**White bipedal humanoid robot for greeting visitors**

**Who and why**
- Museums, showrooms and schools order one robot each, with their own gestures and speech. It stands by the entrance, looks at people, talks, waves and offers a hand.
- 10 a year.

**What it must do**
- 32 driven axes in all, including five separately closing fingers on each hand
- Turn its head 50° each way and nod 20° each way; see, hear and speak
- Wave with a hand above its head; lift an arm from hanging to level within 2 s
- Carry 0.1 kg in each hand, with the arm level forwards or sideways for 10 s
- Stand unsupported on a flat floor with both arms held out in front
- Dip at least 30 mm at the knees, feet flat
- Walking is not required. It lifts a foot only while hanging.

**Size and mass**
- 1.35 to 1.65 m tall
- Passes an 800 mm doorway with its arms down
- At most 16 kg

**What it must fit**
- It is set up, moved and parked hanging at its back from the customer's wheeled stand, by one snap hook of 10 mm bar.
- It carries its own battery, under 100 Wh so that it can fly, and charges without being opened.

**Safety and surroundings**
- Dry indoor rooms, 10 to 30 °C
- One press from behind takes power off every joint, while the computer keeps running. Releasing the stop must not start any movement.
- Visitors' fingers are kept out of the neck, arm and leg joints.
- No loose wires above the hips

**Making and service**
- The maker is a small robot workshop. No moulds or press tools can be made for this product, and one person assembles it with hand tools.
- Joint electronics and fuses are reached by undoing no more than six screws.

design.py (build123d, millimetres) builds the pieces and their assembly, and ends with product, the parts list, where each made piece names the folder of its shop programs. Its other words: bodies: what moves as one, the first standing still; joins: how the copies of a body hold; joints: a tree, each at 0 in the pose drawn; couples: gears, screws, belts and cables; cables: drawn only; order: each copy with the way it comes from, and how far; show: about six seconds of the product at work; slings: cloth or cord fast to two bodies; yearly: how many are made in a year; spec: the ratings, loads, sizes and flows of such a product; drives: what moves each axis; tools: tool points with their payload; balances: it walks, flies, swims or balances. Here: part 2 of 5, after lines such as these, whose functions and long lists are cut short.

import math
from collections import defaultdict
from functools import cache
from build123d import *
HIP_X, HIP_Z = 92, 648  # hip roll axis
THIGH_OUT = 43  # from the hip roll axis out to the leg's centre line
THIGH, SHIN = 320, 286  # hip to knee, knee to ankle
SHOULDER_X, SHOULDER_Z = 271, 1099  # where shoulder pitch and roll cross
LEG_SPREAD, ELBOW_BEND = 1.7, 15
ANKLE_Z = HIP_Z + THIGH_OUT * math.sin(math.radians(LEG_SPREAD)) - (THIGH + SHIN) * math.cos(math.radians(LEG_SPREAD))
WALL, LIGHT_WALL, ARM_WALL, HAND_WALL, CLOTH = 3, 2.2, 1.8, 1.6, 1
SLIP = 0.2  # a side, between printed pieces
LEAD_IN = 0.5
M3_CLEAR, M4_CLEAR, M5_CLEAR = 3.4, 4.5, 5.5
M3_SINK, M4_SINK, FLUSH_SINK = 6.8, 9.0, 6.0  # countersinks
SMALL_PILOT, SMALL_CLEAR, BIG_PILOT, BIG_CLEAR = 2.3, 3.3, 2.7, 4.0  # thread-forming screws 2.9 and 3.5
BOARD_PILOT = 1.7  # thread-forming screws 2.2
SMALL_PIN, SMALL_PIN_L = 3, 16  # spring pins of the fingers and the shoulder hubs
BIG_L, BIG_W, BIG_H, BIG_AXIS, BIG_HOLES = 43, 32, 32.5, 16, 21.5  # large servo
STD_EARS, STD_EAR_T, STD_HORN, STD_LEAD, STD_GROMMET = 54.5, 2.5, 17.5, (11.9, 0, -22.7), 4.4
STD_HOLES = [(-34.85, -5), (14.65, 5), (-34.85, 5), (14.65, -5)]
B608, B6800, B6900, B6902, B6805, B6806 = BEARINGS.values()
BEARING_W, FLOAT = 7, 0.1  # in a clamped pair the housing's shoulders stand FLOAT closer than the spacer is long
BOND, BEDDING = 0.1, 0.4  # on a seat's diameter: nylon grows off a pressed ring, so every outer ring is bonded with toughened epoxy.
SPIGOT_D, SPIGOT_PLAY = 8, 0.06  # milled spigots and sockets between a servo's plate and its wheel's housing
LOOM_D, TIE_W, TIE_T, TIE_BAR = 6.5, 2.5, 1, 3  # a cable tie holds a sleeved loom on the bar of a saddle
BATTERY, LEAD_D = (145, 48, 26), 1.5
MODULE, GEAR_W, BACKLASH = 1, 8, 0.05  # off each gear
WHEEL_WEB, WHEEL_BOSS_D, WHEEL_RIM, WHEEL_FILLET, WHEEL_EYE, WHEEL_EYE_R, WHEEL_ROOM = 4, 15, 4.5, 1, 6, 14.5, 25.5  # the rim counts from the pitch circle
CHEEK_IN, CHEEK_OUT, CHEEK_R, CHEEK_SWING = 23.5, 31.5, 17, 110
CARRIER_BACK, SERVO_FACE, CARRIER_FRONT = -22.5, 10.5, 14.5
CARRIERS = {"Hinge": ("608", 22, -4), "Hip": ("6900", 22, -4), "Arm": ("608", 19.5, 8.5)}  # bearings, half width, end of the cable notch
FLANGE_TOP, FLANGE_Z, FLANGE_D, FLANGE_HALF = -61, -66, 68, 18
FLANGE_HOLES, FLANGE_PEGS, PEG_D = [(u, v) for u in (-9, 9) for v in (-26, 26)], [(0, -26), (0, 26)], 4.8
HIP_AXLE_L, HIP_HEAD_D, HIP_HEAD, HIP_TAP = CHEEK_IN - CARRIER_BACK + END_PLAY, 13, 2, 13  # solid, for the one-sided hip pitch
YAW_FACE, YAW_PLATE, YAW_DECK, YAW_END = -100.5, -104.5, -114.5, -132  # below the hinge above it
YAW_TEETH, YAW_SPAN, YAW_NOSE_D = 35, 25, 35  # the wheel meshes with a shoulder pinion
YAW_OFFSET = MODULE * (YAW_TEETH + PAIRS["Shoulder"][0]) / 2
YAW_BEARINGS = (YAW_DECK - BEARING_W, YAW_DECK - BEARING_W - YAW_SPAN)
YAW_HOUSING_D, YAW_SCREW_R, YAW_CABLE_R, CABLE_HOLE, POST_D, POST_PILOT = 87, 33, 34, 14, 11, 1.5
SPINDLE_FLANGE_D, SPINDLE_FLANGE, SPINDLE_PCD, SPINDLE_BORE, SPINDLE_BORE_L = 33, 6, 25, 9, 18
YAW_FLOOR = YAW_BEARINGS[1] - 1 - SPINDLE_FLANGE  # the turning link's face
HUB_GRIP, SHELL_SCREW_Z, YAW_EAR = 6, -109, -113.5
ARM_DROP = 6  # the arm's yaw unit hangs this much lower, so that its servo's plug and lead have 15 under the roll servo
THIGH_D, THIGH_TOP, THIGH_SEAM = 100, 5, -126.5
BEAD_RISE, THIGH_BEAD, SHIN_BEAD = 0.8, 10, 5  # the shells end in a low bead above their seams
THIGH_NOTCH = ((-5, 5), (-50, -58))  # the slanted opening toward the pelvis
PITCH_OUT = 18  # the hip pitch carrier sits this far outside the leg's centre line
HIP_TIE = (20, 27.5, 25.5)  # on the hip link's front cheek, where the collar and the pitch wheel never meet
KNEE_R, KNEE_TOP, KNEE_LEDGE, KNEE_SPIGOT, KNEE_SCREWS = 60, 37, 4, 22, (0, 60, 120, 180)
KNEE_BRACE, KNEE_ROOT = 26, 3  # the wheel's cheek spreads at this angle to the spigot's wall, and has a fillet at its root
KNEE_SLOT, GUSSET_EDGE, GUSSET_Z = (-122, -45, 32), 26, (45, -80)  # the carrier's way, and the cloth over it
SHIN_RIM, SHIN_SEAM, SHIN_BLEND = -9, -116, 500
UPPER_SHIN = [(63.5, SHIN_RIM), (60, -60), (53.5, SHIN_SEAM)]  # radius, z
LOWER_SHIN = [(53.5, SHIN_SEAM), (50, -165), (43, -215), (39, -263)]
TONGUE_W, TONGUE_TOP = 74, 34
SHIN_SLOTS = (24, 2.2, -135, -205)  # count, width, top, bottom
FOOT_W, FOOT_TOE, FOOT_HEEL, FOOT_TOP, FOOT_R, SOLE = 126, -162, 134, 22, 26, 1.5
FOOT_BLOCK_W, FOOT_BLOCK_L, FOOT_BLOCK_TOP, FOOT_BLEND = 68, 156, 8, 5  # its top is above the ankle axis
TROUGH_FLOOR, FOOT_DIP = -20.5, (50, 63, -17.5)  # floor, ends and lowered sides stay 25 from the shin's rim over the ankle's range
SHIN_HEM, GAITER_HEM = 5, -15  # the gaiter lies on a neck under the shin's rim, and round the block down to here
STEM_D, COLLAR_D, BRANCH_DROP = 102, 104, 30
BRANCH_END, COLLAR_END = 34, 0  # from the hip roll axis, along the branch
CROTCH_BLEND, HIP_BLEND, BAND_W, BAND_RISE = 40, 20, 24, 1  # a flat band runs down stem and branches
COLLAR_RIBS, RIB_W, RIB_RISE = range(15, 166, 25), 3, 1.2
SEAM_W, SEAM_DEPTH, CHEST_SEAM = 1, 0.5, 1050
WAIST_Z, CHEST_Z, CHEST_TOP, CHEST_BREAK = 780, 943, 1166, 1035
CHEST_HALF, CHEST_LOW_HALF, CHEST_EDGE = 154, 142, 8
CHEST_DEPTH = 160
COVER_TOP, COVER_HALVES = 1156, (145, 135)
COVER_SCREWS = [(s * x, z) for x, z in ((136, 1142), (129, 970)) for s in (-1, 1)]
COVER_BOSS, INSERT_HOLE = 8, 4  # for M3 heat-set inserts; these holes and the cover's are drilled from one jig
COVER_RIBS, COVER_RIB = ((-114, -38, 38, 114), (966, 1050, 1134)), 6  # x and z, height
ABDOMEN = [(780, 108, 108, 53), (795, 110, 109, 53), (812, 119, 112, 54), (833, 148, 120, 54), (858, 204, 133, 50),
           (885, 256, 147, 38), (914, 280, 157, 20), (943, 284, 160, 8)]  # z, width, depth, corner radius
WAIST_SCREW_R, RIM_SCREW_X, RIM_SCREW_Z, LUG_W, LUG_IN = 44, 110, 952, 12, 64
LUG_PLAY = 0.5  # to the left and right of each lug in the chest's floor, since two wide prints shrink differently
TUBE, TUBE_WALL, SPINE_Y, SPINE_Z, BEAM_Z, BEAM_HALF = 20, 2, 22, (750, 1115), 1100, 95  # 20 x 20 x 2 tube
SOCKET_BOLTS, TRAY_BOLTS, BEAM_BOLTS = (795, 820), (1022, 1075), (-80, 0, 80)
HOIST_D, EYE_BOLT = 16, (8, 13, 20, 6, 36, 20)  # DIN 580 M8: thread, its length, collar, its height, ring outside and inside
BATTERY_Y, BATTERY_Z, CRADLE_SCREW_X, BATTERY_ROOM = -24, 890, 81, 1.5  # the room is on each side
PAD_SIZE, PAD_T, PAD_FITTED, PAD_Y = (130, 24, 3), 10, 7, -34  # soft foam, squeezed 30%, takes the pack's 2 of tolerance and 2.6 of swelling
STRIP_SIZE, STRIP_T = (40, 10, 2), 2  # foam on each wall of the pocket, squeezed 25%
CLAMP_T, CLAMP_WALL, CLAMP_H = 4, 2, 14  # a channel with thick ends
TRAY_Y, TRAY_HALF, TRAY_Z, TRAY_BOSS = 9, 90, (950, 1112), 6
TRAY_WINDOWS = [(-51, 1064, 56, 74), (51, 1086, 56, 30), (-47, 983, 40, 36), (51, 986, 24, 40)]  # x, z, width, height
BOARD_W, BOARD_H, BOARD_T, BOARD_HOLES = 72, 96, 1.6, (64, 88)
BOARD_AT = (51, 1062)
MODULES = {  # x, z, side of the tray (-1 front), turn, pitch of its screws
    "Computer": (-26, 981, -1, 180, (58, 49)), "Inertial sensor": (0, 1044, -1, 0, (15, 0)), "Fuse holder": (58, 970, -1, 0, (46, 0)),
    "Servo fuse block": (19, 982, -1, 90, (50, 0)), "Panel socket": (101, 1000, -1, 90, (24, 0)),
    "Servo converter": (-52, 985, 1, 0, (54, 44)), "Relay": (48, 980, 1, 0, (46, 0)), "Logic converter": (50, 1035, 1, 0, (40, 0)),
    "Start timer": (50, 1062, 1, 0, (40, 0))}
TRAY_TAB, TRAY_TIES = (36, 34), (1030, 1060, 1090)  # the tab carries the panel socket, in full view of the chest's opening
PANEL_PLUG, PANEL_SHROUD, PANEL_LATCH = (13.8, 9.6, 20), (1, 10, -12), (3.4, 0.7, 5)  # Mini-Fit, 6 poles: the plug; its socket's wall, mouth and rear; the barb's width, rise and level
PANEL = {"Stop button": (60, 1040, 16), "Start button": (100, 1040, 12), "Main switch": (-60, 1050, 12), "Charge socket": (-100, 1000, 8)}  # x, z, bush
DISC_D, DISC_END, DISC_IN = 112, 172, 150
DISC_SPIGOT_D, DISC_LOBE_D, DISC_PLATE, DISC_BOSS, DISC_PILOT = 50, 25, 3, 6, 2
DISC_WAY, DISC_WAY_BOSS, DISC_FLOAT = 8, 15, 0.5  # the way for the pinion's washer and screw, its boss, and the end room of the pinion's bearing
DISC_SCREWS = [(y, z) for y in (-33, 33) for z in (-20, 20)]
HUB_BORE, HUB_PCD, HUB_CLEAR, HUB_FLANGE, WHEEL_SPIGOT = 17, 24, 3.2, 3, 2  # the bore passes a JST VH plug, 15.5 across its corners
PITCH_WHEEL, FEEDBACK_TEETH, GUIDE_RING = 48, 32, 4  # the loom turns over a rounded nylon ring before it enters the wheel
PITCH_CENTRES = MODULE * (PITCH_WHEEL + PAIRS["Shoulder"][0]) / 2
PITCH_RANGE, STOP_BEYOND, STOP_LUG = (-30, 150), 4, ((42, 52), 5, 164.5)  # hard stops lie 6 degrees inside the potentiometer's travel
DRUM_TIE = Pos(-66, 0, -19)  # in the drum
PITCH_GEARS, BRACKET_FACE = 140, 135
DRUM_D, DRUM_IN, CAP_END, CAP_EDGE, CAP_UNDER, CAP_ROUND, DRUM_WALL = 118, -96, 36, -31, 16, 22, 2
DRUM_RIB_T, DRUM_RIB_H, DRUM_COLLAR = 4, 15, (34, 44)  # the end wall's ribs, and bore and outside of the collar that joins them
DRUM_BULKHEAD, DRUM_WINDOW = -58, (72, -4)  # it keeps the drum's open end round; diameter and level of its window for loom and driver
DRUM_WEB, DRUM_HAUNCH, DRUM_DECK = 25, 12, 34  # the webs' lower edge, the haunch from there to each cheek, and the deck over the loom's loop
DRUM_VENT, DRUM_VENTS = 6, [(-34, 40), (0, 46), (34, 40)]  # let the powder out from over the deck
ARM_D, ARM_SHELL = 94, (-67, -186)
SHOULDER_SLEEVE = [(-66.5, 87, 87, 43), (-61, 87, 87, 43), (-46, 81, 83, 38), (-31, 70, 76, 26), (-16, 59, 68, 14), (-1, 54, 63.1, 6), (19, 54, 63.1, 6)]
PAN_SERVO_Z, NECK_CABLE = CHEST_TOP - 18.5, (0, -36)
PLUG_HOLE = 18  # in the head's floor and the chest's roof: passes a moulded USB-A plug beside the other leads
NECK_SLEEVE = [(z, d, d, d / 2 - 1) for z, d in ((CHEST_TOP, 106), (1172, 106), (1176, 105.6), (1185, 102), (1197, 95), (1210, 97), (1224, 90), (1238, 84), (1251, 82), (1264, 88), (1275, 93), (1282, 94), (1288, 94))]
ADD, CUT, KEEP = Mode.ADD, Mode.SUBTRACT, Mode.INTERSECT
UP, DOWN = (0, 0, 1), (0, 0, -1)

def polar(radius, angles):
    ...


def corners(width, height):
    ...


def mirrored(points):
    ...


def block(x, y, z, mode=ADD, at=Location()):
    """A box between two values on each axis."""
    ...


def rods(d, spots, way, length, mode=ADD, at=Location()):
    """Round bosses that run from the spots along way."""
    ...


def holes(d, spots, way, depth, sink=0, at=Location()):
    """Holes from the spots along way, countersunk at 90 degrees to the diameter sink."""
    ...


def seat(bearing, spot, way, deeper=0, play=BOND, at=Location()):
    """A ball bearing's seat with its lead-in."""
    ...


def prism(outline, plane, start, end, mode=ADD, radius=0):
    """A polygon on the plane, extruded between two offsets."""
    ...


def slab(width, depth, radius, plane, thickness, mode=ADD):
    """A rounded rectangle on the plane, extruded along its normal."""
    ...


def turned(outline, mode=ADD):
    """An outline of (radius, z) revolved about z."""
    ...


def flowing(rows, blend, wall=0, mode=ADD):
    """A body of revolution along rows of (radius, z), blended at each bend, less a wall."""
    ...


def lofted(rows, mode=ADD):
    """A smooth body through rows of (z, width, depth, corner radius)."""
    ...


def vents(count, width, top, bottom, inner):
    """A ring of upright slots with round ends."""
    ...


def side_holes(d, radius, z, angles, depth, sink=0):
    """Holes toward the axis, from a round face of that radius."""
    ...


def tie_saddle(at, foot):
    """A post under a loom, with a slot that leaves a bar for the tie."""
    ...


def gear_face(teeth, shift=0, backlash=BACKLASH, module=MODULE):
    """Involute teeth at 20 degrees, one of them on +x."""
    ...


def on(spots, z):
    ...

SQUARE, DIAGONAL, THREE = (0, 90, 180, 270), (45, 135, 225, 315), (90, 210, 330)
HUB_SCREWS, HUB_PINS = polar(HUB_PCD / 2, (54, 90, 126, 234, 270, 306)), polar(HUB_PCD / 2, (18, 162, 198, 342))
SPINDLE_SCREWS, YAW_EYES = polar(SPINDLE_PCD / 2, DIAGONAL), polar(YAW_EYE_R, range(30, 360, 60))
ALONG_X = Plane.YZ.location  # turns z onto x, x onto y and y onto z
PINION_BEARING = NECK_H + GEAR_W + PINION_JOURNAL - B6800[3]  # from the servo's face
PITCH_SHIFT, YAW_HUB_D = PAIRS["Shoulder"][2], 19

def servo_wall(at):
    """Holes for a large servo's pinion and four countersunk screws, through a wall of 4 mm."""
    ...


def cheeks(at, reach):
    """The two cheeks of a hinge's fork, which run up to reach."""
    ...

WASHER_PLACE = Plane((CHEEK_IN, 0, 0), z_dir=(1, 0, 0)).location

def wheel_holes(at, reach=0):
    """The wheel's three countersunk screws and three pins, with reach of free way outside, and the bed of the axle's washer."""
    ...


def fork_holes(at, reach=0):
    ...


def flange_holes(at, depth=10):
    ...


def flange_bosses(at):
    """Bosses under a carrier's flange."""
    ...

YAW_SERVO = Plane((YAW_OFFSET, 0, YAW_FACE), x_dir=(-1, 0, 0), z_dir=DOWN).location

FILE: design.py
YAW_SCREWS, YAW_SCREW_Z = polar(YAW_SCREW_R, DIAGONAL), YAW_PLATE - 3.5
CUP_R = YAW_NOSE_D / 2 + 1


def yaw_mount(bore, offset, turn, drop=0):
    """The yaw servo's plate, two walls for the carrier's flange, and ears for the shell's screws."""
    r, top = bore / 2 - SLIP, FLANGE_Z + drop
    rods(2 * r, [(0, 0, YAW_PLATE)], UP, YAW_FACE - YAW_PLATE)
    for s in (-1, 1):
        prism([(-29, YAW_FACE), (29, YAW_FACE), (offset + 14, top), (offset - 14, top)], Plane.XZ, s * 26 - 1.2, s * 26 + 1.2)
        block((offset - 9, offset + 9), (s * 22, s * 30), (top - 5, top))
        block((s * (r - 9), s * (r - 0.5)), (-5, 5), (YAW_EAR, YAW_PLATE), at=Rot(0, 0, turn))
    rods(8, [(u + offset, v, YAW_FACE) for u, v in FLANGE_HOLES], UP, top - YAW_FACE)
    rods(9, on(YAW_SCREWS, YAW_FACE), UP, 6)
    flange_holes(Pos(offset, 0, drop), 12)
    holes(SPIGOT_D + SPIGOT_PLAY, on(YAW_SCREWS, YAW_PLATE), UP, POST_PILOT + LEAD_IN, SPIGOT_D + LEAD_IN)
    holes(BIG_PILOT, on(YAW_SCREWS, YAW_PLATE), UP, 10.5)
    side_holes(SMALL_PILOT, r, SHELL_SCREW_Z, (turn, turn + 180), 9.5)
    servo_wall(YAW_SERVO)
    holes(YAW_HUB_D, [(0, 0, YAW_PLATE)], UP, YAW_FACE - YAW_PLATE)  # room for the spindle's screw
    holes(CABLE_HOLE, on(polar(YAW_CABLE_R, (180,) if turn else (90, 270)), YAW_PLATE), UP, 14)


@cache
def make_thigh_mount():
    with BuildPart() as mount:
        yaw_mount(THIGH_D - 2 * WALL, -PITCH_OUT, 0)
        holes(20, [(-24, 0, YAW_PLATE)], UP, YAW_FACE - YAW_PLATE)
    return mount.part


@cache
def make_arm_mount():
    """In the yaw unit's coordinates."""
    hem, way_in, top = SHOULDER_SLEEVE[0], BIG_W / 2 + 1, FLANGE_Z + ARM_DROP
    with BuildPart() as mount:
        slab(*hem[1:], Plane.XY.offset(top - WALL), WALL + FLANGE_TOP - FLANGE_Z)  # the sleeve's hem lies on this ring
        holes(hem[1] - 7, [(0, 0, top)], UP, 6)
        block((-YAW_CABLE_R, 50), (-way_in, way_in), (top - WALL, FLANGE_TOP + ARM_DROP), CUT)  # the yaw servo goes in here
        holes(CABLE_HOLE - 3, [(-YAW_CABLE_R, 0, top)], DOWN, WALL)
        yaw_mount(ARM_D - 2 * ARM_WALL, 0, 90, ARM_DROP)
    return mount.part


@cache
def make_yaw_housing():
    r, nose, end, lower = YAW_HOUSING_D / 2, YAW_NOSE_D / 2, YAW_END + 1, YAW_BEARINGS[1]
    with BuildPart() as housing:
        turned([(0, lower), (nose, lower), (nose, end), (r, end), (r, end + 8), (r - 1.6, end + 8), (r - 1.6, end + 2), (nose, end + 2), (nose, YAW_DECK), (0, YAW_DECK)])
        rods(B6800[2] + 5, [(YAW_OFFSET, 0, end)], UP, YAW_DECK - end)
        rods(POST_D, on(YAW_SCREWS, end), UP, YAW_PLATE - end)
        rods(SPIGOT_D, on(YAW_SCREWS, YAW_PLATE), UP, POST_PILOT)
        for a in DIAGONAL:
            block((nose - 1, YAW_SCREW_R), (-1.5, 1.5), (end, YAW_DECK), at=Rot(0, 0, a))
        holes(B6902[2] - 3, [(0, 0, lower)], UP, YAW_DECK - lower)
        holes(B6800[2] - 3, [(YAW_OFFSET, 0, end)], UP, YAW_DECK - end)
        seat(B6902, (0, 0, YAW_DECK), DOWN, FLOAT)
        seat(B6902, (0, 0, lower), UP)
        seat(B6800, (YAW_OFFSET, 0, YAW_DECK), DOWN, YAW_DECK - YAW_FACE + PINION_BEARING, BEDDING)
        holes(BIG_CLEAR, on(YAW_SCREWS, YAW_SCREW_Z), UP, 5)
        holes(7.5, on(YAW_SCREWS, end), UP, YAW_SCREW_Z - end)
        holes(CABLE_HOLE, on(polar(YAW_CABLE_R, (90, 180, 270)), end), UP, 2)
    return housing.part


def yaw_cup(wall, top):
    """In the link below a yaw unit: a cup round the housing's nose, with the spindle's pilot and screws in its floor."""
    under = YAW_FLOOR - HUB_GRIP
    turned([(0, under), (CUP_R + wall, under), (CUP_R + wall, top), (CUP_R, top), (CUP_R, YAW_FLOOR), (0, YAW_FLOOR)])
    pilot = (SPINDLE_BORE - SLIP) / 2
    turned([(0, YAW_FLOOR), (pilot, YAW_FLOOR), (pilot, YAW_FLOOR + 3 - LEAD_IN), (pilot - LEAD_IN, YAW_FLOOR + 3), (0, YAW_FLOOR + 3)])
    holes(M4_CLEAR, on(SPINDLE_SCREWS, under), UP, HUB_GRIP, M4_SINK)


# ================================================================ legs
ROLL_FORK = Plane((0, 0, 0), x_dir=(0, 1, 0), z_dir=(1, 0, 0)).location  # in the hip link, whose x points outward
PITCH_HINGE = Pos(THIGH_OUT + PITCH_OUT, 0, 0) * Rot(0, 0, 180)
HIP_WEB = (17, 30)  # from the roll axis: the web's inner and outer face
HIP_KEEL, HIP_PAD = (13, -24), (36.5, 3)  # beside the roll wheel: the keel's inner corner, and the pad's outer face and underside
HIP_REACH = THIGH_OUT + PITCH_OUT - CHEEK_OUT - HIP_WEB[0]


def hip_tie(side):
    x, y, z = HIP_TIE
    return Pos(x, -side * y, z) * Rot(0, 0, 90 - 90 * side)


@cache
def make_hip_link():
    inner, face = HIP_WEB
    with BuildPart() as link:
        cheeks(ROLL_FORK, face)
        block((inner, face), (-CHEEK_IN, CHEEK_IN), (-CHEEK_R, CHEEK_R))
        with BuildPart():  # a keel below and a pad above the pitch bridge's way carry the roll torque into the boss
            prism([(0, -CHEEK_R), HIP_KEEL, (face, HIP_KEEL[1]), (face, -CHEEK_R)], Plane.XZ, -CHEEK_OUT, 0)
            block((0, inner), (0, CHEEK_IN), (HIP_KEEL[1], 0), CUT)
        block((face, HIP_PAD[0]), (0, CHEEK_OUT), (HIP_PAD[1], CHEEK_R))
        holes(2 * WHEEL_ROOM, [(0, CHEEK_IN, 0)], (0, -1, 0), CHEEK_IN - CARRIER_FRONT + 0.5)  # the web wraps round the roll wheel
        rods(2 * CHEEK_R - 0.4, [(CHEEK_IN, 0, 0)], (1, 0, 0), CHEEK_OUT - CHEEK_IN, at=PITCH_HINGE)
        for side in (-1, 1):  # one for each leg
            tie_saddle(hip_tie(side), HIP_TIE[2] - CHEEK_R)
        wheel_holes(PITCH_HINGE, HIP_REACH)
        holes(M4_SINK, [(0, 0, 0)], UP, CHEEK_OUT - CHEEK_IN + HIP_REACH, at=PITCH_HINGE * WASHER_PLACE)
        fork_holes(ROLL_FORK)
    return link.part


def bead(r, z, high):
    """On the lower edge of a round shell."""
    turned([(r - 1, z), (r, z), (r + BEAD_RISE, z + BEAD_RISE), (r + BEAD_RISE, z + high / 2), (r - 0.1, z + high), (r - 1, z + high)])


@cache
def make_upper_thigh():
    """+x points at the pelvis."""
    r, ((x0, z0), (x1, z1)) = THIGH_D / 2, THIGH_NOTCH
    with BuildPart() as shell:
        turned([(r - WALL, THIGH_SEAM), (r - 1, THIGH_SEAM), (r, THIGH_SEAM + 1), (r, THIGH_TOP), (r - WALL, THIGH_TOP)])
        bead(r, THIGH_SEAM, THIGH_BEAD)
        prism([(-x0, z0), (-x1, z1), (-x1 + 5, z1), (-x1 + 5, z0)], Plane.XZ, -r, r, CUT)
        side_holes(M3_CLEAR, r, SHELL_SCREW_Z, (0, 180), WALL + 1, FLUSH_SINK)
        side_holes(HIP_HEAD_D + 1, r, 0, (180,), WALL + 1)  # lets the hip pitch axle out
    return shell.part


@cache
def make_lower_thigh():
    r, end, under = THIGH_D / 2, KNEE_TOP - THIGH, YAW_END - WALL
    with BuildPart() as shell:
        turned([(CUP_R + 1, YAW_END), (r - 1, YAW_END), (r, YAW_END - 1), (r, end), (r - WALL + LEAD_IN, end), (r - WALL, end + LEAD_IN),
                (r - WALL, under - 2), (r - WALL - 2, under), (CUP_R + 1, under)])
        for a in (30, 150, 210, 270, 330):  # cup and ribs carry the leg's bending
            prism([(CUP_R + 1, YAW_END), (r - 2, YAW_END), (r - 2, YAW_FLOOR + 6), (CUP_R + 1, YAW_FLOOR - HUB_GRIP)], Plane(Rot(0, 0, a) * Plane.XZ.location), -1, 1)
        yaw_cup(WALL, YAW_END)
        with BuildSketch(Plane.XY.offset(YAW_END)) as way:  # the loom's curved way
            SlotArc(Edge.make_circle(YAW_CABLE_R, start_angle=60, end_angle=120), 12)
        extrude(way.sketch, amount=-WALL, mode=CUT)
        holes(16, on(polar(YAW_CABLE_R, (0, 180, 240, 300)), YAW_END), DOWN, WALL)
        side_holes(M3_CLEAR, r, end + KNEE_SPIGOT / 2, KNEE_SCREWS, WALL + 1, FLUSH_SINK)
    return shell.part


@cache
def make_knee_block():
    r, top, under = THIGH_D / 2, KNEE_TOP + KNEE_SPIGOT, KNEE_TOP - KNEE_LEDGE
    spigot = r - WALL - SLIP
    with BuildPart() as knee:
        Sphere(KNEE_R)
        Sphere(KNEE_R - ARM_WALL, mode=CUT)
        block((-70, 70), (-70, 70), (under + 0.5, 70), CUT)
        prism([(0, 0), *polar(130, KNEE_SLOT)], Plane.YZ, -CHEEK_OUT - 0.5, CHEEK_OUT + 0.5, CUT)  # the carrier swings here
        turned([(0, under), (r, under), (r, KNEE_TOP), (spigot, KNEE_TOP), (spigot, top - LEAD_IN), (spigot - LEAD_IN, top),
                (spigot - 2, top), (spigot - 2, KNEE_TOP), (0, KNEE_TOP)])  # the thigh stands on this ledge
        for a in KNEE_SCREWS:
            block((spigot - 9, spigot - 1), (-4, 4), (KNEE_TOP, KNEE_TOP + KNEE_SPIGOT / 2 + 4), at=Rot(0, 0, a))
        cheeks(Location(), KNEE_TOP)
        y, z = polar(CHEEK_R, [-KNEE_BRACE])[0]
        root = y + (under - z) * math.tan(math.radians(KNEE_BRACE))
        prism(mirrored([(y, z), (root, under), (root, KNEE_TOP)]), Plane.YZ, CHEEK_IN, CHEEK_OUT)
        with BuildPart():
            block((CHEEK_IN - KNEE_ROOT, CHEEK_OUT + KNEE_ROOT), (KNEE_ROOT - root, root - KNEE_ROOT), (under - KNEE_ROOT, KNEE_TOP))
            holes(2 * KNEE_ROOT, [(x, -root, under - KNEE_ROOT) for x in (CHEEK_IN - KNEE_ROOT, CHEEK_OUT + KNEE_ROOT)], (0, 1, 0), 2 * root)
        fork_holes(Location())
        for s in (-1, 1):
            holes(2 * CHEEK_R, [(s * (CHEEK_OUT + 1), 0, 0)], (s, 0, 0), KNEE_R)
        slab(40, 66, 16, Plane.XY.offset(under), KNEE_LEDGE, CUT)
        holes(12, [(-29, 25, KNEE_TOP)], DOWN, KNEE_LEDGE)  # loom
        side_holes(SMALL_PILOT, spigot, KNEE_TOP + KNEE_SPIGOT / 2, KNEE_SCREWS, 10)
    return knee.part


def gusset_body(by=0, longer=0):
    """What the knee's cloth lies on: thigh, knee and shin."""
    (top, low), r = GUSSET_Z, THIGH_D / 2
    with BuildPart() as body:
        flowing(UPPER_SHIN, SHIN_BLEND, -by)
        turned([(0, top + longer), (r + by, top + longer), (r + by, KNEE_TOP - 3), (KNEE_R - 2.5 + by, 20), (UPPER_SHIN[0][0] + by, SHIN_RIM), (0, SHIN_RIM)])
        block((-70, 70), (-70, 70), (low - longer, top + longer), KEEP)
    return body.part


@cache
def make_knee_gusset():
    """Cloth that closes the hollow of the knee."""
    with BuildPart() as gusset:
        add(gusset_body(CLOTH))
        add(gusset_body(0, 1), mode=CUT)
        block((-70, 70), (-70, -GUSSET_EDGE), (-100, 100), KEEP)
    return gusset.part


SHIN_JOINT, SHIN_KEYS, SHIN_KEY, SHIN_SCREWS = 12, (45, 225), 6, (0, 90, 180)  # the keyed, glued and screwed lap of the shin
SHIN_SCREW_AT = (54.2, SHIN_SEAM + SHIN_JOINT / 2)
ANKLE_HINGE = Pos(0, 0, -SHIN) * Rot(180, 0, 0)


@cache
def make_upper_shin():
    r = UPPER_SHIN[0][0]
    with BuildPart() as shell:
        flowing(UPPER_SHIN, SHIN_BLEND)
        flowing(UPPER_SHIN, SHIN_BLEND, WALL, CUT)
        bead(*UPPER_SHIN[-1], SHIN_BEAD)
        with BuildPart():
            turned([(r - WALL, SHIN_RIM), (r, SHIN_RIM), (r, TONGUE_TOP), (r - WALL, TONGUE_TOP)])
            slab(TONGUE_W, 2 * (TONGUE_TOP - SHIN_RIM), 4, Plane.XZ.shift_origin((0, 0, SHIN_RIM)), 2 * r, KEEP)
        prism([(0, SHIN_RIM), (r + 6, SHIN_RIM), (r + 6, FLANGE_Z), (r - 9, FLANGE_Z)], Plane.YZ, -r - 1, r + 1, CUT)  # stays 25 from the thigh at full bend
        rods(2 * 58, [(0, 0, FLANGE_Z)], DOWN, 4)
        flange_bosses(Location())
        holes(34, [(0, 0, FLANGE_Z)], DOWN, 4)
        holes(26, on(polar(38, (0, 180)), FLANGE_Z), DOWN, 4)
        holes(20, on(polar(43, DIAGONAL), FLANGE_Z), DOWN, 4)
        turned([(49.7, SHIN_SEAM), (52, SHIN_SEAM), (52, SHIN_SEAM + SHIN_JOINT), (49.7, SHIN_SEAM + SHIN_JOINT)])
        for a in SHIN_KEYS:
            block((47, 51), (-SHIN_KEY / 2, SHIN_KEY / 2), (SHIN_SEAM + 3, SHIN_SEAM + SHIN_JOINT), at=Rot(0, 0, a))
        side_holes(M3_CLEAR, *SHIN_SCREW_AT, SHIN_SCREWS, 5, FLUSH_SINK)
    return shell.part


@cache
def make_lower_shin():
    floor = -SHIN - FLANGE_Z
    with BuildPart() as shell:
        flowing(LOWER_SHIN, SHIN_BLEND)
        flowing(LOWER_SHIN, SHIN_BLEND, WALL, CUT)
        turned([(50.5, SHIN_SEAM - 8), (51.5, SHIN_SEAM), (49.5, SHIN_SEAM), (49.5, SHIN_SEAM + SHIN_JOINT - LEAD_IN), (49, SHIN_SEAM + SHIN_JOINT),
                (47, SHIN_SEAM + SHIN_JOINT), (47, SHIN_SEAM - 3)])
        for a in SHIN_KEYS:
            block((46, 50), (-SHIN_KEY / 2 - 0.1, SHIN_KEY / 2 + 0.1), (SHIN_SEAM + 2, SHIN_SEAM + SHIN_JOINT), CUT, Rot(0, 0, a))
        for a in SHIN_SCREWS:
            block((42, 48), (-4, 4), (SHIN_SEAM + 1, SHIN_SEAM + SHIN_JOINT - 1), at=Rot(0, 0, a))
        side_holes(SMALL_PILOT, 49.5, SHIN_SCREW_AT[1], SHIN_SCREWS, 8)
        vents(*SHIN_SLOTS, 36)
        r, end = LOWER_SHIN[-1]
        turned([(r - WALL, end), (r - CLOTH, end), (r - CLOTH, end - SHIN_HEM), (r - WALL, end - SHIN_HEM)])
        rods(2 * 41, [(0, 0, floor)], UP, 4)
        flange_bosses(ANKLE_HINGE)
        holes(24, [(0, 0, floor)], UP, 4)
        holes(CABLE_HOLE + 2, on(polar(29, (0, 180)), floor), UP, 4)
    return shell.part


def ankle_fork(side):
    """The ankle's fork in the foot."""
    return Pos(0, 0, ANKLE_Z) * Rot(0, -side * LEG_SPREAD, 0) * Rot(180, 0, 0)


FOOT_MIDDLE = (FOOT_TOE + FOOT_HEEL) / 2
SOLE_SIZE = (FOOT_W - 1, FOOT_HEEL - FOOT_TOE - 1, FOOT_R - 0.5)

@cache
def make_foot(side):
    fork, half, length, (flat, end, dip) = ankle_fork(side), FOOT_BLOCK_W / 2, FOOT_HEEL - FOOT_TOE, FOOT_DIP
    upright = fork * Rot(180, 0, 0)
    with BuildPart() as foot:
        slab(FOOT_W, length, FOOT_R, Plane((0, FOOT_MIDDLE, SOLE)), FOOT_TOP - SOLE)
        fillet(foot.edges().group_by(Axis.Z)[-1], 7)
        with BuildPart() as raised:
            slab(FOOT_BLOCK_W, FOOT_BLOCK_L, 6, Plane(upright * Pos(0, 0, -26)), 26 + FOOT_BLOCK_TOP)
            fillet(raised.edges().sort_by(Axis.Z)[-8:], 2)
        fillet(foot.faces().filter_by_position(Axis.Z, FOOT_TOP - 0.01, FOOT_TOP + 0.01)[0].inner_wires()[0].edges(), FOOT_BLEND)
        with BuildPart(mode=CUT) as room:  # hollow between ribs
            slab(FOOT_W - 2 * LIGHT_WALL, length - 2 * LIGHT_WALL, FOOT_R - LIGHT_WALL, Plane((0, FOOT_MIDDLE, SOLE)), FOOT_TOP - SOLE - LIGHT_WALL)
            fillet(room.edges().group_by(Axis.Z)[-1], 7 - LIGHT_WALL)
            for s in (-1, 1):
                block((s * 28.5, s * 31), (FOOT_TOE, FOOT_HEEL), (0, FOOT_TOP), CUT)
            block((27, half - 0.5), (2 - FOOT_BLOCK_L / 2, FOOT_BLOCK_L / 2 - 2), (0, FOOT_TOP), CUT)  # a girder under the wheel's cheek
            for y in (-116, 2 - FOOT_BLOCK_L / 2, -32, 32, FOOT_BLOCK_L / 2 - 2):
                block((-FOOT_W, FOOT_W), (y - 0.8, y + 0.8), (0, FOOT_TOP), CUT)
        slab(FOOT_BLOCK_W - 2 * WALL, FOOT_BLOCK_L - 2 * WALL, 3, Plane(upright * Pos(0, 0, TROUGH_FLOOR)), 40, CUT)
        prism(mirrored([(flat, dip), (end, FOOT_BLOCK_TOP - 4), (end, 30)]), Plane(upright * ALONG_X), -FOOT_W, FOOT_W, CUT, 6)
        rods(2 * CHEEK_R, [(0.5 - half, 0, 0)], (1, 0, 0), FOOT_BLOCK_W - 1, at=fork)
        prism(mirrored([(CHEEK_R, 0), (CHEEK_R, 14), (CHEEK_R + 14, 2 - TROUGH_FLOOR)]), Plane(fork * ALONG_X), 0.5 - half, half - 0.5)
        block((-CHEEK_IN, CHEEK_IN), (-30, 30), (-30, 28), CUT, fork)
        fork_holes(fork, 3)
    return foot.part


def gaiter_body(by=0, longer=0):
    """What the ankle's cloth lies on, from the ankle axis: the foot's block and the shin's neck."""
    neck, rim = 2 * (LOWER_SHIN[-1][0] - CLOTH), SHIN + LOWER_SHIN[-1][1]
    low, high = (FOOT_BLOCK_W, FOOT_BLOCK_L, 6), (neck, neck, neck / 2 - 1)
    return sleeve_body([(GAITER_HEM, *low), (FOOT_BLOCK_TOP + 0.8 * by, *low), (rim - SHIN_HEM + 0.8 * by, *high), (rim - 0.2, *high)], longer, by)


@cache
def make_ankle_gaiter():
    """One of two cloth panels that close the ankle."""
    with BuildPart() as gaiter:
        add(gaiter_body(CLOTH))
        add(gaiter_body(0, 1), mode=CUT)
        split(bisect_by=Plane.XZ, keep=Keep.TOP)
    return gaiter.part


@cache
def make_sole():
    with BuildPart() as sole:
        slab(*SOLE_SIZE, Plane.XY, SOLE)
    return sole.part


# ================================================================ pelvis and torso
def hip_place(side):
    """On the hip roll axis, x pointing outward."""
    return Rot(0, 0, 90 - 90 * side) * Pos(HIP_X, 0, HIP_Z)


ROLL_HINGE = Rot(0, BRANCH_DROP, 0) * ROLL_FORK  # its -z runs up the branch
BRANCH_L = HIP_X / math.cos(math.radians(BRANCH_DROP))
FORK_Z = HIP_Z + HIP_X * math.tan(math.radians(BRANCH_DROP))
WAIST_SCREWS = polar(WAIST_SCREW_R, (20, 160, 230, 310))


def pelvis_blend(toward, radius, wall):
    """A bend of tube that fills the corner on that side of the fork."""
    bend = STEM_D / 2 + radius
    with BuildPart() as blend:
        with BuildSketch(Plane.XZ) as section:
            with Locations((bend, 0)):
                Circle(STEM_D / 2 - wall - 0.1)
        revolve(section.sketch, Axis.Z, 60)
    (x, z), (u, w) = polar(bend / math.cos(math.radians(30)), [toward])[0], polar(1, [toward + 150])[0]
    return Plane((x, 0, FORK_Z + z), x_dir=(u, 0, w), z_dir=(0, -1, 0)).location * blend.part


def pelvis_body(wall):
    """Stem and branches, mitred and blended where they meet."""
    with BuildPart() as body:
        rods(STEM_D - 2 * wall, [(0, 0, FORK_Z - 40)], UP, WAIST_Z - FORK_Z + 40)
        prism([(0, FORK_Z), *[(x, FORK_Z + z) for x, z in polar(200, (30, 90, 150))]], Plane.XZ, -60, 60, KEEP)
        for side in (-1, 1):
            with BuildPart():
                rods(STEM_D - 2 * wall, [(0, 0, -BRANCH_END)], DOWN, BRANCH_L, at=hip_place(side) * ROLL_HINGE)
                prism([(0, FORK_Z), *[(side * x, FORK_Z + z) for x, z in polar(200, (30, -30, -90))]], Plane.XZ, -60, 60, KEEP)
        for toward, radius in ((270, CROTCH_BLEND), (30, HIP_BLEND), (150, HIP_BLEND)):
            add(pelvis_blend(toward, radius, wall))
    return body.part


@cache
def make_pelvis():
    half, socket = TUBE / 2, TUBE / 2 + 4
    with BuildPart() as pelvis:
        add(pelvis_body(0))
        for a, length in ((0, WAIST_Z - FORK_Z), (120, BRANCH_L - BRANCH_END), (240, BRANCH_L - BRANCH_END)):
            for s in (-1, 1):
                block((-BAND_W / 2, BAND_W / 2), (s * (STEM_D / 2 - WALL), s * (STEM_D / 2 + BAND_RISE)), (0, length), at=Pos(0, 0, FORK_Z) * Rot(0, a, 0))
        add(pelvis_body(WALL), mode=CUT)
        for s in (-1, 1):  # the centre seam
            block((-SEAM_W / 2, SEAM_W / 2), (s * (STEM_D / 2 + BAND_RISE - SEAM_DEPTH), s * STEM_D), (FORK_Z - BAND_W, WAIST_Z), CUT)
        for side in (-1, 1):
            hinge = hip_place(side) * ROLL_HINGE
            rods(STEM_D - 2, [(0, 0, FLANGE_Z)], DOWN, 4, at=hinge)
            flange_bosses(hinge)
            holes(24, [(u, 0, FLANGE_Z) for u in (-33, 0, 33)], DOWN, 4, at=hinge)
        turned([(36, WAIST_Z), (STEM_D / 2 - 1, WAIST_Z), (STEM_D / 2 - 1, WAIST_Z - 4), (36, WAIST_Z - 4)])
        rods(10, on(WAIST_SCREWS, WAIST_Z), DOWN, 12)
        holes(BIG_PILOT, on(WAIST_SCREWS, WAIST_Z), DOWN, 12)
        block((-socket, socket), (SPINE_Y - socket, SPINE_Y + socket), (SPINE_Z[0] - 4, SOCKET_BOLTS[1] + 10))  # the spine's socket
        block((-45, 45), (SPINE_Y - 2, SPINE_Y + 2), (SPINE_Z[0] - 4, WAIST_Z))
        block((-2, 2), (SPINE_Y, STEM_D / 2 - 1), (SPINE_Z[0] - 4, WAIST_Z))
        block((-half - SLIP, half + SLIP), (SPINE_Y - half - SLIP, SPINE_Y + half + SLIP), SPINE_Z, CUT)
        holes(M5_CLEAR, [(-socket, SPINE_Y, z) for z in SOCKET_BOLTS], (1, 0, 0), 2 * socket)
    return pelvis.part


@cache
def make_hip_collar():
    """Its axis is the branch's, with z = 0 on the hip roll axis."""
    r, spigot = COLLAR_D / 2, STEM_D / 2 - WALL - SLIP
    with BuildPart() as collar:
        turned([(r - ARM_WALL, -COLLAR_END), (r, -COLLAR_END), (r, -BRANCH_END), (spigot, -BRANCH_END), (spigot, -BRANCH_END - 9.5), (spigot - LEAD_IN, -BRANCH_END - 10),
                (spigot - ARM_WALL, -BRANCH_END - 10), (spigot - ARM_WALL, -BRANCH_END + 1), (r - ARM_WALL, -BRANCH_END + 5)])
        for a in COLLAR_RIBS:
            block((r - 1, r + RIB_RISE), (-RIB_W / 2, RIB_W / 2), (-BRANCH_END, -COLLAR_END), at=Rot(0, 0, a))
        holes(M4_SINK + 1, [(-COLLAR_D, 0, 0)], (1, 0, 0), 2 * COLLAR_D)  # notches let the axle in
    return collar.part


@cache
def make_spine():
    with BuildPart() as spine:
        block((-TUBE / 2, TUBE / 2), (-TUBE / 2, TUBE / 2), SPINE_Z)
        block((TUBE_WALL - TUBE / 2, TUBE / 2 - TUBE_WALL), (TUBE_WALL - TUBE / 2, TUBE / 2 - TUBE_WALL), SPINE_Z, CUT)
        holes(M5_CLEAR, [(-TUBE / 2, 0, z) for z in SOCKET_BOLTS], (1, 0, 0), TUBE)
        holes(M5_CLEAR, [(0, -TUBE / 2, z) for z in (*TRAY_BOLTS, BEAM_Z)], (0, 1, 0), TUBE)
    return spine.part


@cache
def make_shoulder_beam():
    with BuildPart() as beam:
        Box(2 * BEAM_HALF, TUBE, TUBE)
        Box(2 * BEAM_HALF, TUBE - 2 * TUBE_WALL, TUBE - 2 * TUBE_WALL, mode=CUT)
        holes(M5_CLEAR, [(x, -TUBE / 2, 0) for x in BEAM_BOLTS], (0, 1, 0), TUBE)
    return beam.part


CORE = TUBE - 2 * TUBE_WALL - 2 * SLIP


def tube_core(bolts):
    """A thin web along z with a block at each bolt, filed to a push fit, which keeps the tube from being crushed."""
    half = CORE / 2
    with BuildPart() as core:
        block((-1, 1), (-half, half), (bolts[0], bolts[-1]))
        for z in bolts:
            block((-half, half), (0.1 - TUBE / 2 + TUBE_WALL, TUBE / 2 - TUBE_WALL - 0.1), (z - 8, z + 15 if z == bolts[-1] else z + 8))
        holes(M5_CLEAR + 0.5, [(0, -TUBE / 2, z) for z in bolts], (0, 1, 0), TUBE)
    return core.part


@cache
def make_spine_core():
    return tube_core((*TRAY_BOLTS, BEAM_Z))


@cache
def make_beam_core():
    return tube_core(BEAM_BOLTS)


CRADLE_SCREWS = [(s * CRADLE_SCREW_X, BATTERY_Y) for s in (-1, 1)]
RIM_SCREWS = {-1: WALL - CHEST_DEPTH / 2, 1: CHEST_DEPTH / 2}  # y of their heads: behind the cover, and in the back
LUG_TOP = RIM_SCREW_Z + 5


def rim_lugs(grow=0, play=0, mode=ADD):
    """They rise from the abdomen inside the chest's walls, so that a level driver reaches their screws."""
    for s, head in RIM_SCREWS.items():
        for x in (-RIM_SCREW_X, RIM_SCREW_X):
            block((x - LUG_W / 2 - play, x + LUG_W / 2 + play), (s * (LUG_IN - grow), head - s * (WALL + 0.1 - grow / 2)), (CHEST_Z - 3, LUG_TOP + grow), mode)


def rim_holes(d, depth, sink=0):
    for s, head in RIM_SCREWS.items():
        holes(d, [(x, head, RIM_SCREW_Z) for x in (-RIM_SCREW_X, RIM_SCREW_X)], (0, -s, 0), depth, sink)


def abdomen_room():
    """The rows of the inside: the wall is kept even where the bowl slopes."""
    rows = []
    for k, (z, width, depth, radius) in enumerate(ABDOMEN):
        a, b = ABDOMEN[max(k - 1, 0)], ABDOMEN[min(k + 1, len(ABDOMEN) - 1)]
        less = [2 * WALL * math.hypot(1, (b[i] - a[i]) / 2 / (b[0] - a[0])) for i in (1, 2)]
        rows.append((z, width - less[0], depth - less[1], radius - WALL - 0.5))
    return rows


@cache
def make_abdomen():
    _, width, depth, radius = ABDOMEN[-1]
    with BuildPart() as bowl:
        lofted(ABDOMEN)
        with BuildPart(mode=CUT):
            lofted(abdomen_room())
            rods(9, on(CRADLE_SCREWS, BATTERY_Z - 3), DOWN, 70, CUT)
        holes(BIG_PILOT, on(CRADLE_SCREWS, BATTERY_Z - 3), DOWN, 12)
        turned([(39.5, WAIST_Z), (52.5, WAIST_Z), (52.5, WAIST_Z + 4), (39.5, WAIST_Z + 4)])
        holes(BIG_CLEAR, on(WAIST_SCREWS, WAIST_Z), UP, 4)
        slab(width - 3, depth - 3, radius + 1, Plane.XY.offset(CHEST_Z - 3), 3)
        slab(width - 18, depth - 24, 12, Plane.XY.offset(CHEST_Z - 3), 3, CUT)
        rim_lugs()
        rim_holes(SMALL_PILOT, 17)
    return bowl.part


FRONT = -CHEST_DEPTH / 2
ON_FRONT = Plane.XZ  # x and z as they are, offsets toward the viewer


def chest_body(wall):
    with BuildPart() as body:
        with BuildSketch(ON_FRONT) as outline:
            with BuildLine():
                Polyline(*mirrored([(CHEST_LOW_HALF - wall, CHEST_Z), (CHEST_HALF - wall, CHEST_BREAK), (CHEST_HALF - wall, CHEST_TOP - wall)]), close=True)
            make_face()
            fillet(outline.vertices().group_by(Axis.Y)[-1], 11 - wall)
            fillet(outline.vertices().group_by(Axis.Y)[1], 60)
        extrude(amount=CHEST_DEPTH / 2 - wall, both=True)
        fillet([e for e in body.edges() if abs(e.center().Y) > CHEST_DEPTH / 2 - wall - 1 and e.center().Z > CHEST_Z + 1], CHEST_EDGE - wall)
    return body.part


def cover_outline(grow):
    top, low = COVER_HALVES
    return mirrored([(low + grow, CHEST_Z + 0.4 - grow), (top + grow, CHEST_BREAK), (top + grow, COVER_TOP + grow)])


PAN_SERVO = Pos(0, 0, PAN_SERVO_Z)


@cache
def make_chest():
    back, roof = -FRONT - WALL, CHEST_TOP - WALL
    with BuildPart() as chest:
        add(chest_body(0))
        add(chest_body(WALL), mode=CUT)
        prism(cover_outline(3.5), ON_FRONT, -FRONT - 6, -FRONT - 2.5)  # ledge behind the cover
        block((-150, 150), (FRONT, FRONT + 8), (CHEST_Z - 5, CHEST_Z), CUT)
        slab(2 * CHEST_LOW_HALF - 3, CHEST_DEPTH - 3, 7, Plane.XY.offset(CHEST_Z), 3)
        slab(2 * CHEST_LOW_HALF - 18, CHEST_DEPTH - 24, 12, Plane.XY.offset(CHEST_Z), 3, CUT)
        rim_lugs(SLIP, LUG_PLAY, CUT)
        with BuildPart(mode=CUT):  # the seam round the box
            slab(2 * CHEST_HALF + 2, CHEST_DEPTH + 2, CHEST_EDGE, Plane.XY.offset(CHEST_SEAM), SEAM_W)
            slab(2 * (CHEST_HALF - SEAM_DEPTH), CHEST_DEPTH - 2 * SEAM_DEPTH, CHEST_EDGE - SEAM_DEPTH, Plane.XY.offset(CHEST_SEAM), SEAM_W, CUT)
        prism(cover_outline(0.4), ON_FRONT, -FRONT - WALL, -FRONT, CUT)
        prism(cover_outline(-15), ON_FRONT, -FRONT - 7, -FRONT, CUT)
        rods(11, [(x, FRONT + WALL, z) for x, z in COVER_SCREWS], (0, 1, 0), COVER_BOSS)
        holes(INSERT_HOLE, [(x, FRONT + WALL, z) for x, z in COVER_SCREWS], (0, 1, 0), COVER_BOSS)
        rim_holes(M3_CLEAR, WALL, FLUSH_SINK)
        beam = SPINE_Y + 1.5 * TUBE
        rods(14, [(x, beam, BEAM_Z) for x in BEAM_BOLTS[::2]], (0, 1, 0), back - beam + 1)
        holes(6, [(x, beam, BEAM_Z) for x in BEAM_BOLTS[::2]], (0, 1, 0), 13)  # M5 heat-set inserts
        rods(HOIST_D + 8, [(0, back + 1, BEAM_Z)], (0, -1, 0), 7)
        holes(HOIST_D + SLIP, [(0, -FRONT, BEAM_Z)], (0, -1, 0), 10, HOIST_D + 1)
        for side in (-1, 1):
            holes(DISC_SPIGOT_D + 2 * SLIP, [(side * CHEST_HALF, 0, SHOULDER_Z)], (-side, 0, 0), WALL + 1)
            holes(DISC_LOBE_D + 2 * SLIP, [(side * CHEST_HALF, 0, SHOULDER_Z - PITCH_CENTRES)], (-side, 0, 0), WALL + 1)
            holes(SPIGOT_D + 0.6, [(side * CHEST_HALF, y, SHOULDER_Z + z) for y, z in DISC_SCREWS], (-side, 0, 0), WALL + 1)
        slab(*NECK_SLEEVE[0][1:], Plane.XY.offset(CHEST_TOP), 6)  # the neck sleeve's hem lies on this ring
        holes(NECK_SLEEVE[0][1] - 5, [(0, 0, CHEST_TOP)], UP, 6)
        rods(52, [(0, 0, CHEST_TOP)], UP, BEARING_W)
        holes(38, [(0, 0, roof)], UP, WALL)
        seat(B6806, (0, 0, CHEST_TOP + BEARING_W), DOWN, play=BEDDING)
        block((-40, -30.8), (-9, 9), (PAN_SERVO_Z + STD_EAR_T, roof))
        block((10.6, 26), (-9, 9), (PAN_SERVO_Z + STD_EAR_T, roof - 3))
        block((19.5, 26), (-9, 9), (roof - 3, roof))
        holes(BIG_PILOT, on(STD_HOLES, PAN_SERVO_Z + STD_EAR_T), UP, 9)
        holes(PLUG_HOLE, [(*NECK_CABLE, roof)], UP, WALL)
        for x, z, d in PANEL.values():
            holes(d + 0.3, [(x, back, z)], (0, 1, 0), WALL)
        for x in range(-45, 46, 10):  # air enters the back low and leaves it high
            for z in (985, 1136):
                slab(4, 40, 1.9, Plane((x, back, z), x_dir=(1, 0, 0), z_dir=(0, 1, 0)), WALL, CUT)
    return chest.part


@cache
def make_chest_cover():
    with BuildPart() as cover:
        prism(cover_outline(0), ON_FRONT, -FRONT - WALL, -FRONT, radius=3)
        for x in COVER_RIBS[0]:
            block((x - 1, x + 1), (FRONT + WALL, FRONT + WALL + COVER_RIB), (COVER_RIBS[1][0] - 1, COVER_RIBS[1][-1] + 1))
        for z in COVER_RIBS[1]:
            block((COVER_RIBS[0][0], COVER_RIBS[0][-1]), (FRONT + WALL, FRONT + WALL + COVER_RIB), (z - 1, z + 1))
        holes(M3_CLEAR, [(x, FRONT, z) for x, z in COVER_SCREWS], (0, 1, 0), WALL, M3_SINK)
    return cover.part


SPINE_FRONT = SPINE_Y - TUBE / 2


def on_tray(x, z, face, turn=0):
    """A place on the tray's bosses, on its front (-1) or back (1)."""
    y = TRAY_Y - TRAY_BOSS if face < 0 else SPINE_FRONT + TRAY_BOSS
    return Plane((x, y, z), x_dir=(-face, 0, 0), z_dir=(0, face, 0)).location * Rot(0, 0, turn)


def module_place(name):
    return on_tray(*MODULES[name][:-1])


def board_place(side):
    return on_tray(side * BOARD_AT[0], BOARD_AT[1], -1)


@cache
def make_board_tray():
    mounts = [(board_place(side), corners(*BOARD_HOLES)) for side in (-1, 1)] + [(module_place(name), corners(*m[-1])) for name, m in MODULES.items()]
    tab = module_place("Panel socket") * Pos(0, 0, -TRAY_BOSS - SPINE_FRONT + TRAY_Y)
    with BuildPart() as tray:
        slab(2 * TRAY_HALF, TRAY_Z[1] - TRAY_Z[0], 6, Plane((0, TRAY_Y, sum(TRAY_Z) / 2), x_dir=(1, 0, 0), z_dir=(0, 1, 0)), SPINE_FRONT - TRAY_Y)
        slab(*TRAY_TAB, 4, Plane(tab * Pos(0, 6, 0)), SPINE_FRONT - TRAY_Y)
        slab(PANEL_PLUG[0] + 3, PANEL_PLUG[1] + 3, 0.5, Plane(tab), SPINE_FRONT - TRAY_Y, CUT)
        for x, z, width, high in TRAY_WINDOWS:
            slab(width, high, 8, Plane((x, TRAY_Y, z), x_dir=(1, 0, 0), z_dir=(0, 1, 0)), 3, CUT)
        for at, spots in mounts:
            rods(6, on(spots, 0), DOWN, TRAY_BOSS + 1, at=at)
            holes(BOARD_PILOT, on(spots, 0), DOWN, 6.5, at=at)
        holes(M5_CLEAR, [(0, TRAY_Y, z) for z in TRAY_BOLTS], (0, 1, 0), 3)
        holes(12, [(0, TRAY_Y, BEAM_Z)], (0, 1, 0), 3)
        holes(4, [(s * (TRAY_HALF - 5), TRAY_Y, z) for s in (-1, 1) for z in TRAY_TIES], (0, 1, 0), 3)  # for the looms' ties
    return tray.part


@cache
def make_servo_board():
    with BuildPart() as board:
        slab(BOARD_W, BOARD_H, 2, Plane.XY, BOARD_T)
        holes(2.7, on(corners(*BOARD_HOLES), 0), UP, BOARD_T)
    return board.part


CLAMP_SCREWS = [(s * (BATTERY[0] / 2 + 7.5), PAD_Y) for s in (-1, 1)]  # in front of the boards, for a short driver
CLAMP_Z = BATTERY_Z + BATTERY[2] + PAD_FITTED


@cache
def make_battery_cradle():
    length, width = (size + 2 * BATTERY_ROOM for size in BATTERY[:2])
    with BuildPart() as cradle:
        slab(length + 5, width + 5, 3, Plane((0, BATTERY_Y, BATTERY_Z - 3)), 15)
        slab(2 * CRADLE_SCREW_X + 12, 14, 5, Plane((0, BATTERY_Y, BATTERY_Z - 3)), 4)
        rods(10, on(CLAMP_SCREWS, BATTERY_Z - 3), UP, CLAMP_Z - BATTERY_Z + 3)
        block((-length / 2, length / 2), (BATTERY_Y - width / 2, BATTERY_Y + width / 2), (BATTERY_Z, CLAMP_Z), CUT)
        holes(BIG_CLEAR, on(CRADLE_SCREWS, BATTERY_Z - 3), UP, 4)
        holes(BIG_PILOT, on(CLAMP_SCREWS, CLAMP_Z), DOWN, 11)
        holes(30, [(x, BATTERY_Y, BATTERY_Z) for x in (-48, 0, 48)], DOWN, 3)
    return cradle.part


@cache
def make_battery_clamp():
    """It stops on the cradle's posts, and only its pad touches the pack."""
    end, half = CLAMP_SCREWS[1][0] + 6, PAD_SIZE[1] / 2
    with BuildPart() as clamp:
        prism(mirrored([(end, 0), (end, CLAMP_T), (end / 2, CLAMP_H)]), Plane.XZ, -half, half)
        block((-end, end), (CLAMP_WALL - half, half - CLAMP_WALL), (CLAMP_T, CLAMP_H), CUT)
        block((12 - end, end - 12), (CLAMP_WALL - half, half - CLAMP_WALL), (CLAMP_WALL, CLAMP_H), CUT)
        holes(BIG_CLEAR, [(x, 0, 0) for x, _ in CLAMP_SCREWS], UP, CLAMP_T)
    return clamp.part


@cache
def make_battery_pad():
    """Drawn as thick as it is cut, and so into the pack."""
    with BuildPart() as pad:
        slab(*PAD_SIZE, Plane.XY, PAD_T)
    return pad.part


@cache
def make_battery_strip():
    with BuildPart() as strip:
        slab(*STRIP_SIZE, Plane.XY, STRIP_T)
    return strip.part


# ================================================================ shoulders: x outward along the pitch axis
PITCH_SERVO = Plane((BRACKET_FACE, 0, -PITCH_CENTRES), x_dir=DOWN, z_dir=(1, 0, 0)).location
FEEDBACK = Pos(BRACKET_FACE, 0, MODULE * (PITCH_WHEEL + FEEDBACK_TEETH) / 2) * ALONG_X
DRUM_FACE = Pos(DRUM_IN, 0, 0) * ALONG_X


@cache
def make_shoulder_disc(side):
    """Its axis is z, with z = 0 on the robot's middle plane. It holds the hub's and the pinion's bearings, and the arm's two stops."""
    r, spigot, plate, rim, middle = DISC_D / 2, DISC_SPIGOT_D / 2, CHEST_HALF + DISC_PLATE, DISC_D / 2 - LIGHT_WALL, (CHEST_HALF + DISC_END) / 2
    _, half, lug_end = STOP_LUG
    with BuildPart() as disc:
        turned([(19, DISC_IN), (spigot - LEAD_IN, DISC_IN), (spigot, DISC_IN + LEAD_IN), (spigot, CHEST_HALF), (r, CHEST_HALF), (r, DISC_END - 1), (r - 1, DISC_END), (rim, DISC_END),
                (rim, plate), (spigot, plate), (spigot, DISC_END), (19, DISC_END)])
        turned([(r - SEAM_DEPTH, middle), (r, middle), (r, middle + SEAM_W), (r - SEAM_DEPTH, middle + SEAM_W)], CUT)
        rods(DISC_LOBE_D, [(0, -PITCH_CENTRES, DISC_IN)], UP, plate + 1 - DISC_IN)
        rods(DISC_WAY_BOSS, [(0, -PITCH_CENTRES, plate)], UP, DISC_END - plate)  # keeps rib and stop whole round the screw's way
        rods(12, on(DISC_SCREWS, CHEST_HALF), UP, DISC_BOSS)
        for a in SQUARE:
            block((spigot - 1, r - 1), (-1.2, 1.2), (CHEST_HALF, lug_end - 1), at=Rot(0, 0, a))
        for end, s in zip(PITCH_RANGE, (-1, 1)):
            block((spigot - 4, r - 2.5), (-side * s * half, -side * s * (half + 7)), (CHEST_HALF, DISC_END), at=Rot(0, 0, 90 - side * (end + s * STOP_BEYOND)))
        seat(B6806, (0, 0, DISC_IN), UP, FLOAT)
        seat(B6806, (0, 0, DISC_END), DOWN)
        holes(38, [(0, 0, DISC_IN)], UP, DISC_END - DISC_IN)
        seat(B6800, (0, -PITCH_CENTRES, DISC_IN), UP, DISC_FLOAT, BEDDING)
        holes(B6800[2] - 3, [(0, -PITCH_CENTRES, DISC_IN)], UP, B6800[3] + 1)
        holes(DISC_WAY, [(0, -PITCH_CENTRES, DISC_END)], DOWN, DISC_END - DISC_IN, DISC_WAY + 2 * LEAD_IN)
        holes(BIG_CLEAR, on(DISC_SCREWS, CHEST_HALF), UP, DISC_BOSS)
        holes(SPIGOT_D + SPIGOT_PLAY, on(DISC_SCREWS, CHEST_HALF), UP, DISC_PILOT + LEAD_IN, SPIGOT_D + LEAD_IN)
    return disc.part


@cache
def make_shoulder_bracket():
    wall = CHEST_HALF - WALL
    with BuildPart() as bracket:
        prism(mirrored([(20, -55), (39, -26), (39, 26), (13, 52)]), Plane.YZ, BRACKET_FACE, BRACKET_FACE + 4, radius=5)
        rods(11, [(BRACKET_FACE, y, z) for y, z in DISC_SCREWS], (1, 0, 0), wall - BRACKET_FACE)
        rods(SPIGOT_D, [(wall, y, z) for y, z in DISC_SCREWS], (1, 0, 0), WALL + DISC_PILOT)  # they pass the chest's wall and locate in the disc
        holes(BIG_PILOT, [(CHEST_HALF + DISC_PILOT, y, z) for y, z in DISC_SCREWS], (-1, 0, 0), 14)
        holes(HUB_BORE + GUIDE_RING, [(BRACKET_FACE, 0, 0)], (1, 0, 0), 4)
        holes(HUB_PCD + 7, [(BRACKET_FACE + 4, 0, 0)], (-1, 0, 0), 1.5)  # the wheel's screws turn here
        with Locations(Pos(BRACKET_FACE + 0.4, 0, 0) * ALONG_X):
            Torus((HUB_BORE + GUIDE_RING) / 2, GUIDE_RING / 2)
        servo_wall(PITCH_SERVO)
        holes(7.3, [(0, 0, 0)], UP, 4, at=FEEDBACK)
        holes(15, [(0, 0, 2)], UP, 2, at=FEEDBACK)
    return bracket.part


@cache
def make_feedback_gear():
    with BuildPart() as gear:
        extrude(gear_face(FEEDBACK_TEETH, PITCH_SHIFT, 0.2), amount=GEAR_W)
        with BuildSketch():
            Circle(3.05)  # on the 6 mm flatted shaft
            with Locations((3.55, 0)):
                Rectangle(4, 8, mode=CUT)
        extrude(amount=GEAR_W, mode=CUT)
    return gear.part


SHOULDER_FORK = Rot(0, 0, 90)


def drum_body(wall):
    r = DRUM_D / 2 - wall
    with BuildPart() as body:
        rods(2 * r, [(DRUM_IN + 1.5 * wall, 0, 0)], (1, 0, 0), CAP_END - DRUM_IN - 2.5 * wall)
        fillet(body.edges().sort_by(Axis.X)[-1], CAP_ROUND - wall)
    return body.part


@cache
def make_shoulder_drum():
    """The origin is on the roll axis."""
    r, haunch, (bore, collar) = DRUM_D / 2, -CHEEK_R - DRUM_HAUNCH, DRUM_COLLAR
    with BuildPart() as drum:
        cheeks(SHOULDER_FORK, r)
        for s in (-1, 1):
            block((DRUM_IN + 2, 0), (s * 26.5, s * 29), (DRUM_WEB, r))
            prism([(-CHEEK_R, DRUM_WEB - DRUM_HAUNCH), (haunch, DRUM_WEB), (haunch, DRUM_DECK), (-CHEEK_R, DRUM_DECK)], Plane.XZ, s * CHEEK_IN, s * CHEEK_OUT)
        for a in range(0, 360, 60):  # ribs stiffen the end wall
            block((DRUM_IN + 2, DRUM_IN + DRUM_RIB_H), (bore / 2, r), (-DRUM_RIB_T / 2, DRUM_RIB_T / 2), at=Rot(a, 0, 0))
        rods(collar, [(0, 0, 0)], UP, DRUM_RIB_H, at=DRUM_FACE)
        holes(bore, [(0, 0, DRUM_RIB_H)], DOWN, DRUM_RIB_H, bore + 4, DRUM_FACE)
        with BuildPart():  # bulkhead and deck close the cap to a box, which carries the arm's torque
            rods(DRUM_D, [(DRUM_BULKHEAD, 0, 0)], (1, 0, 0), DRUM_WALL)
            holes(DRUM_WINDOW[0], [(DRUM_BULKHEAD, 0, DRUM_WINDOW[1])], (1, 0, 0), DRUM_WALL)
            holes(DRUM_VENT, [(DRUM_BULKHEAD, y, z) for y, z in DRUM_VENTS], (1, 0, 0), DRUM_WALL)
            block((DRUM_BULKHEAD, CHEEK_R), (-r, r), (DRUM_DECK, DRUM_DECK + DRUM_WALL))
        tie_saddle(DRUM_TIE, 7)
        block((-5, 5), (-1.2, 1.2), (-r, -LOOM_D / 2 - 6), at=DRUM_TIE)
        add(drum_body(1), mode=KEEP)
        with BuildPart():
            add(drum_body(0))
            add(drum_body(DRUM_WALL), mode=CUT)
            rods(collar, [(DRUM_IN, 0, 0)], (1, 0, 0), HUB_GRIP)
            prism([(CAP_EDGE, CAP_UNDER), (CAP_END + 1, CAP_UNDER), (CAP_END + 1, -r - 1), (CAP_EDGE - 24, -r - 1), (CAP_EDGE - 4, -34), (CAP_EDGE, -18)], Plane.XZ, -r - 1, r + 1, CUT)
            block((0, CAP_END + 1), (-CHEEK_IN, CHEEK_IN), (0, CARRIERS["Arm"][1] + 2), CUT)  # room for the raised arm
        fork_holes(SHOULDER_FORK)
        holes(HUB_BORE, [(0, 0, HUB_GRIP)], DOWN, HUB_GRIP, HUB_BORE + 2 * LEAD_IN, DRUM_FACE)
        holes(M3_CLEAR, on(HUB_SCREWS, HUB_GRIP), DOWN, HUB_GRIP, at=DRUM_FACE)
        holes(SMALL_PIN, on(HUB_PINS, HUB_GRIP), DOWN, HUB_GRIP, at=DRUM_FACE)
        radii, half, end = STOP_LUG
        block((end - SHOULDER_X, DRUM_IN + 6), (-half, half), radii)  # meets the stops in the disc
    return drum.part


def sleeve_body(rows, longer=0, by=0):
    """What a cloth sleeve lies on: smooth through the rows, with a straight hem at each end."""
    rows = [(z, width + 2 * by, depth + 2 * by, radius + by) for z, width, depth, radius in rows]
    with BuildPart() as body:
        lofted(rows[1:-1])
        slab(*rows[0][1:], Plane.XY.offset(rows[0][0] - longer), rows[1][0] - rows[0][0] + longer)
        slab(*rows[-1][1:], Plane.XY.offset(rows[-2][0]), rows[-1][0] - rows[-2][0] + longer)
    return body.part


def half_sleeve(rows):
    """The front panel of a cloth sleeve."""
    with BuildPart() as sleeve:
        add(sleeve_body(rows, by=CLOTH))
        add(sleeve_body(rows, 1), mode=CUT)
        split(bisect_by=Plane.XZ, keep=Keep.TOP)
    return sleeve.part

@cache
def make_shoulder_sleeve():
    return half_sleeve(SHOULDER_SLEEVE)
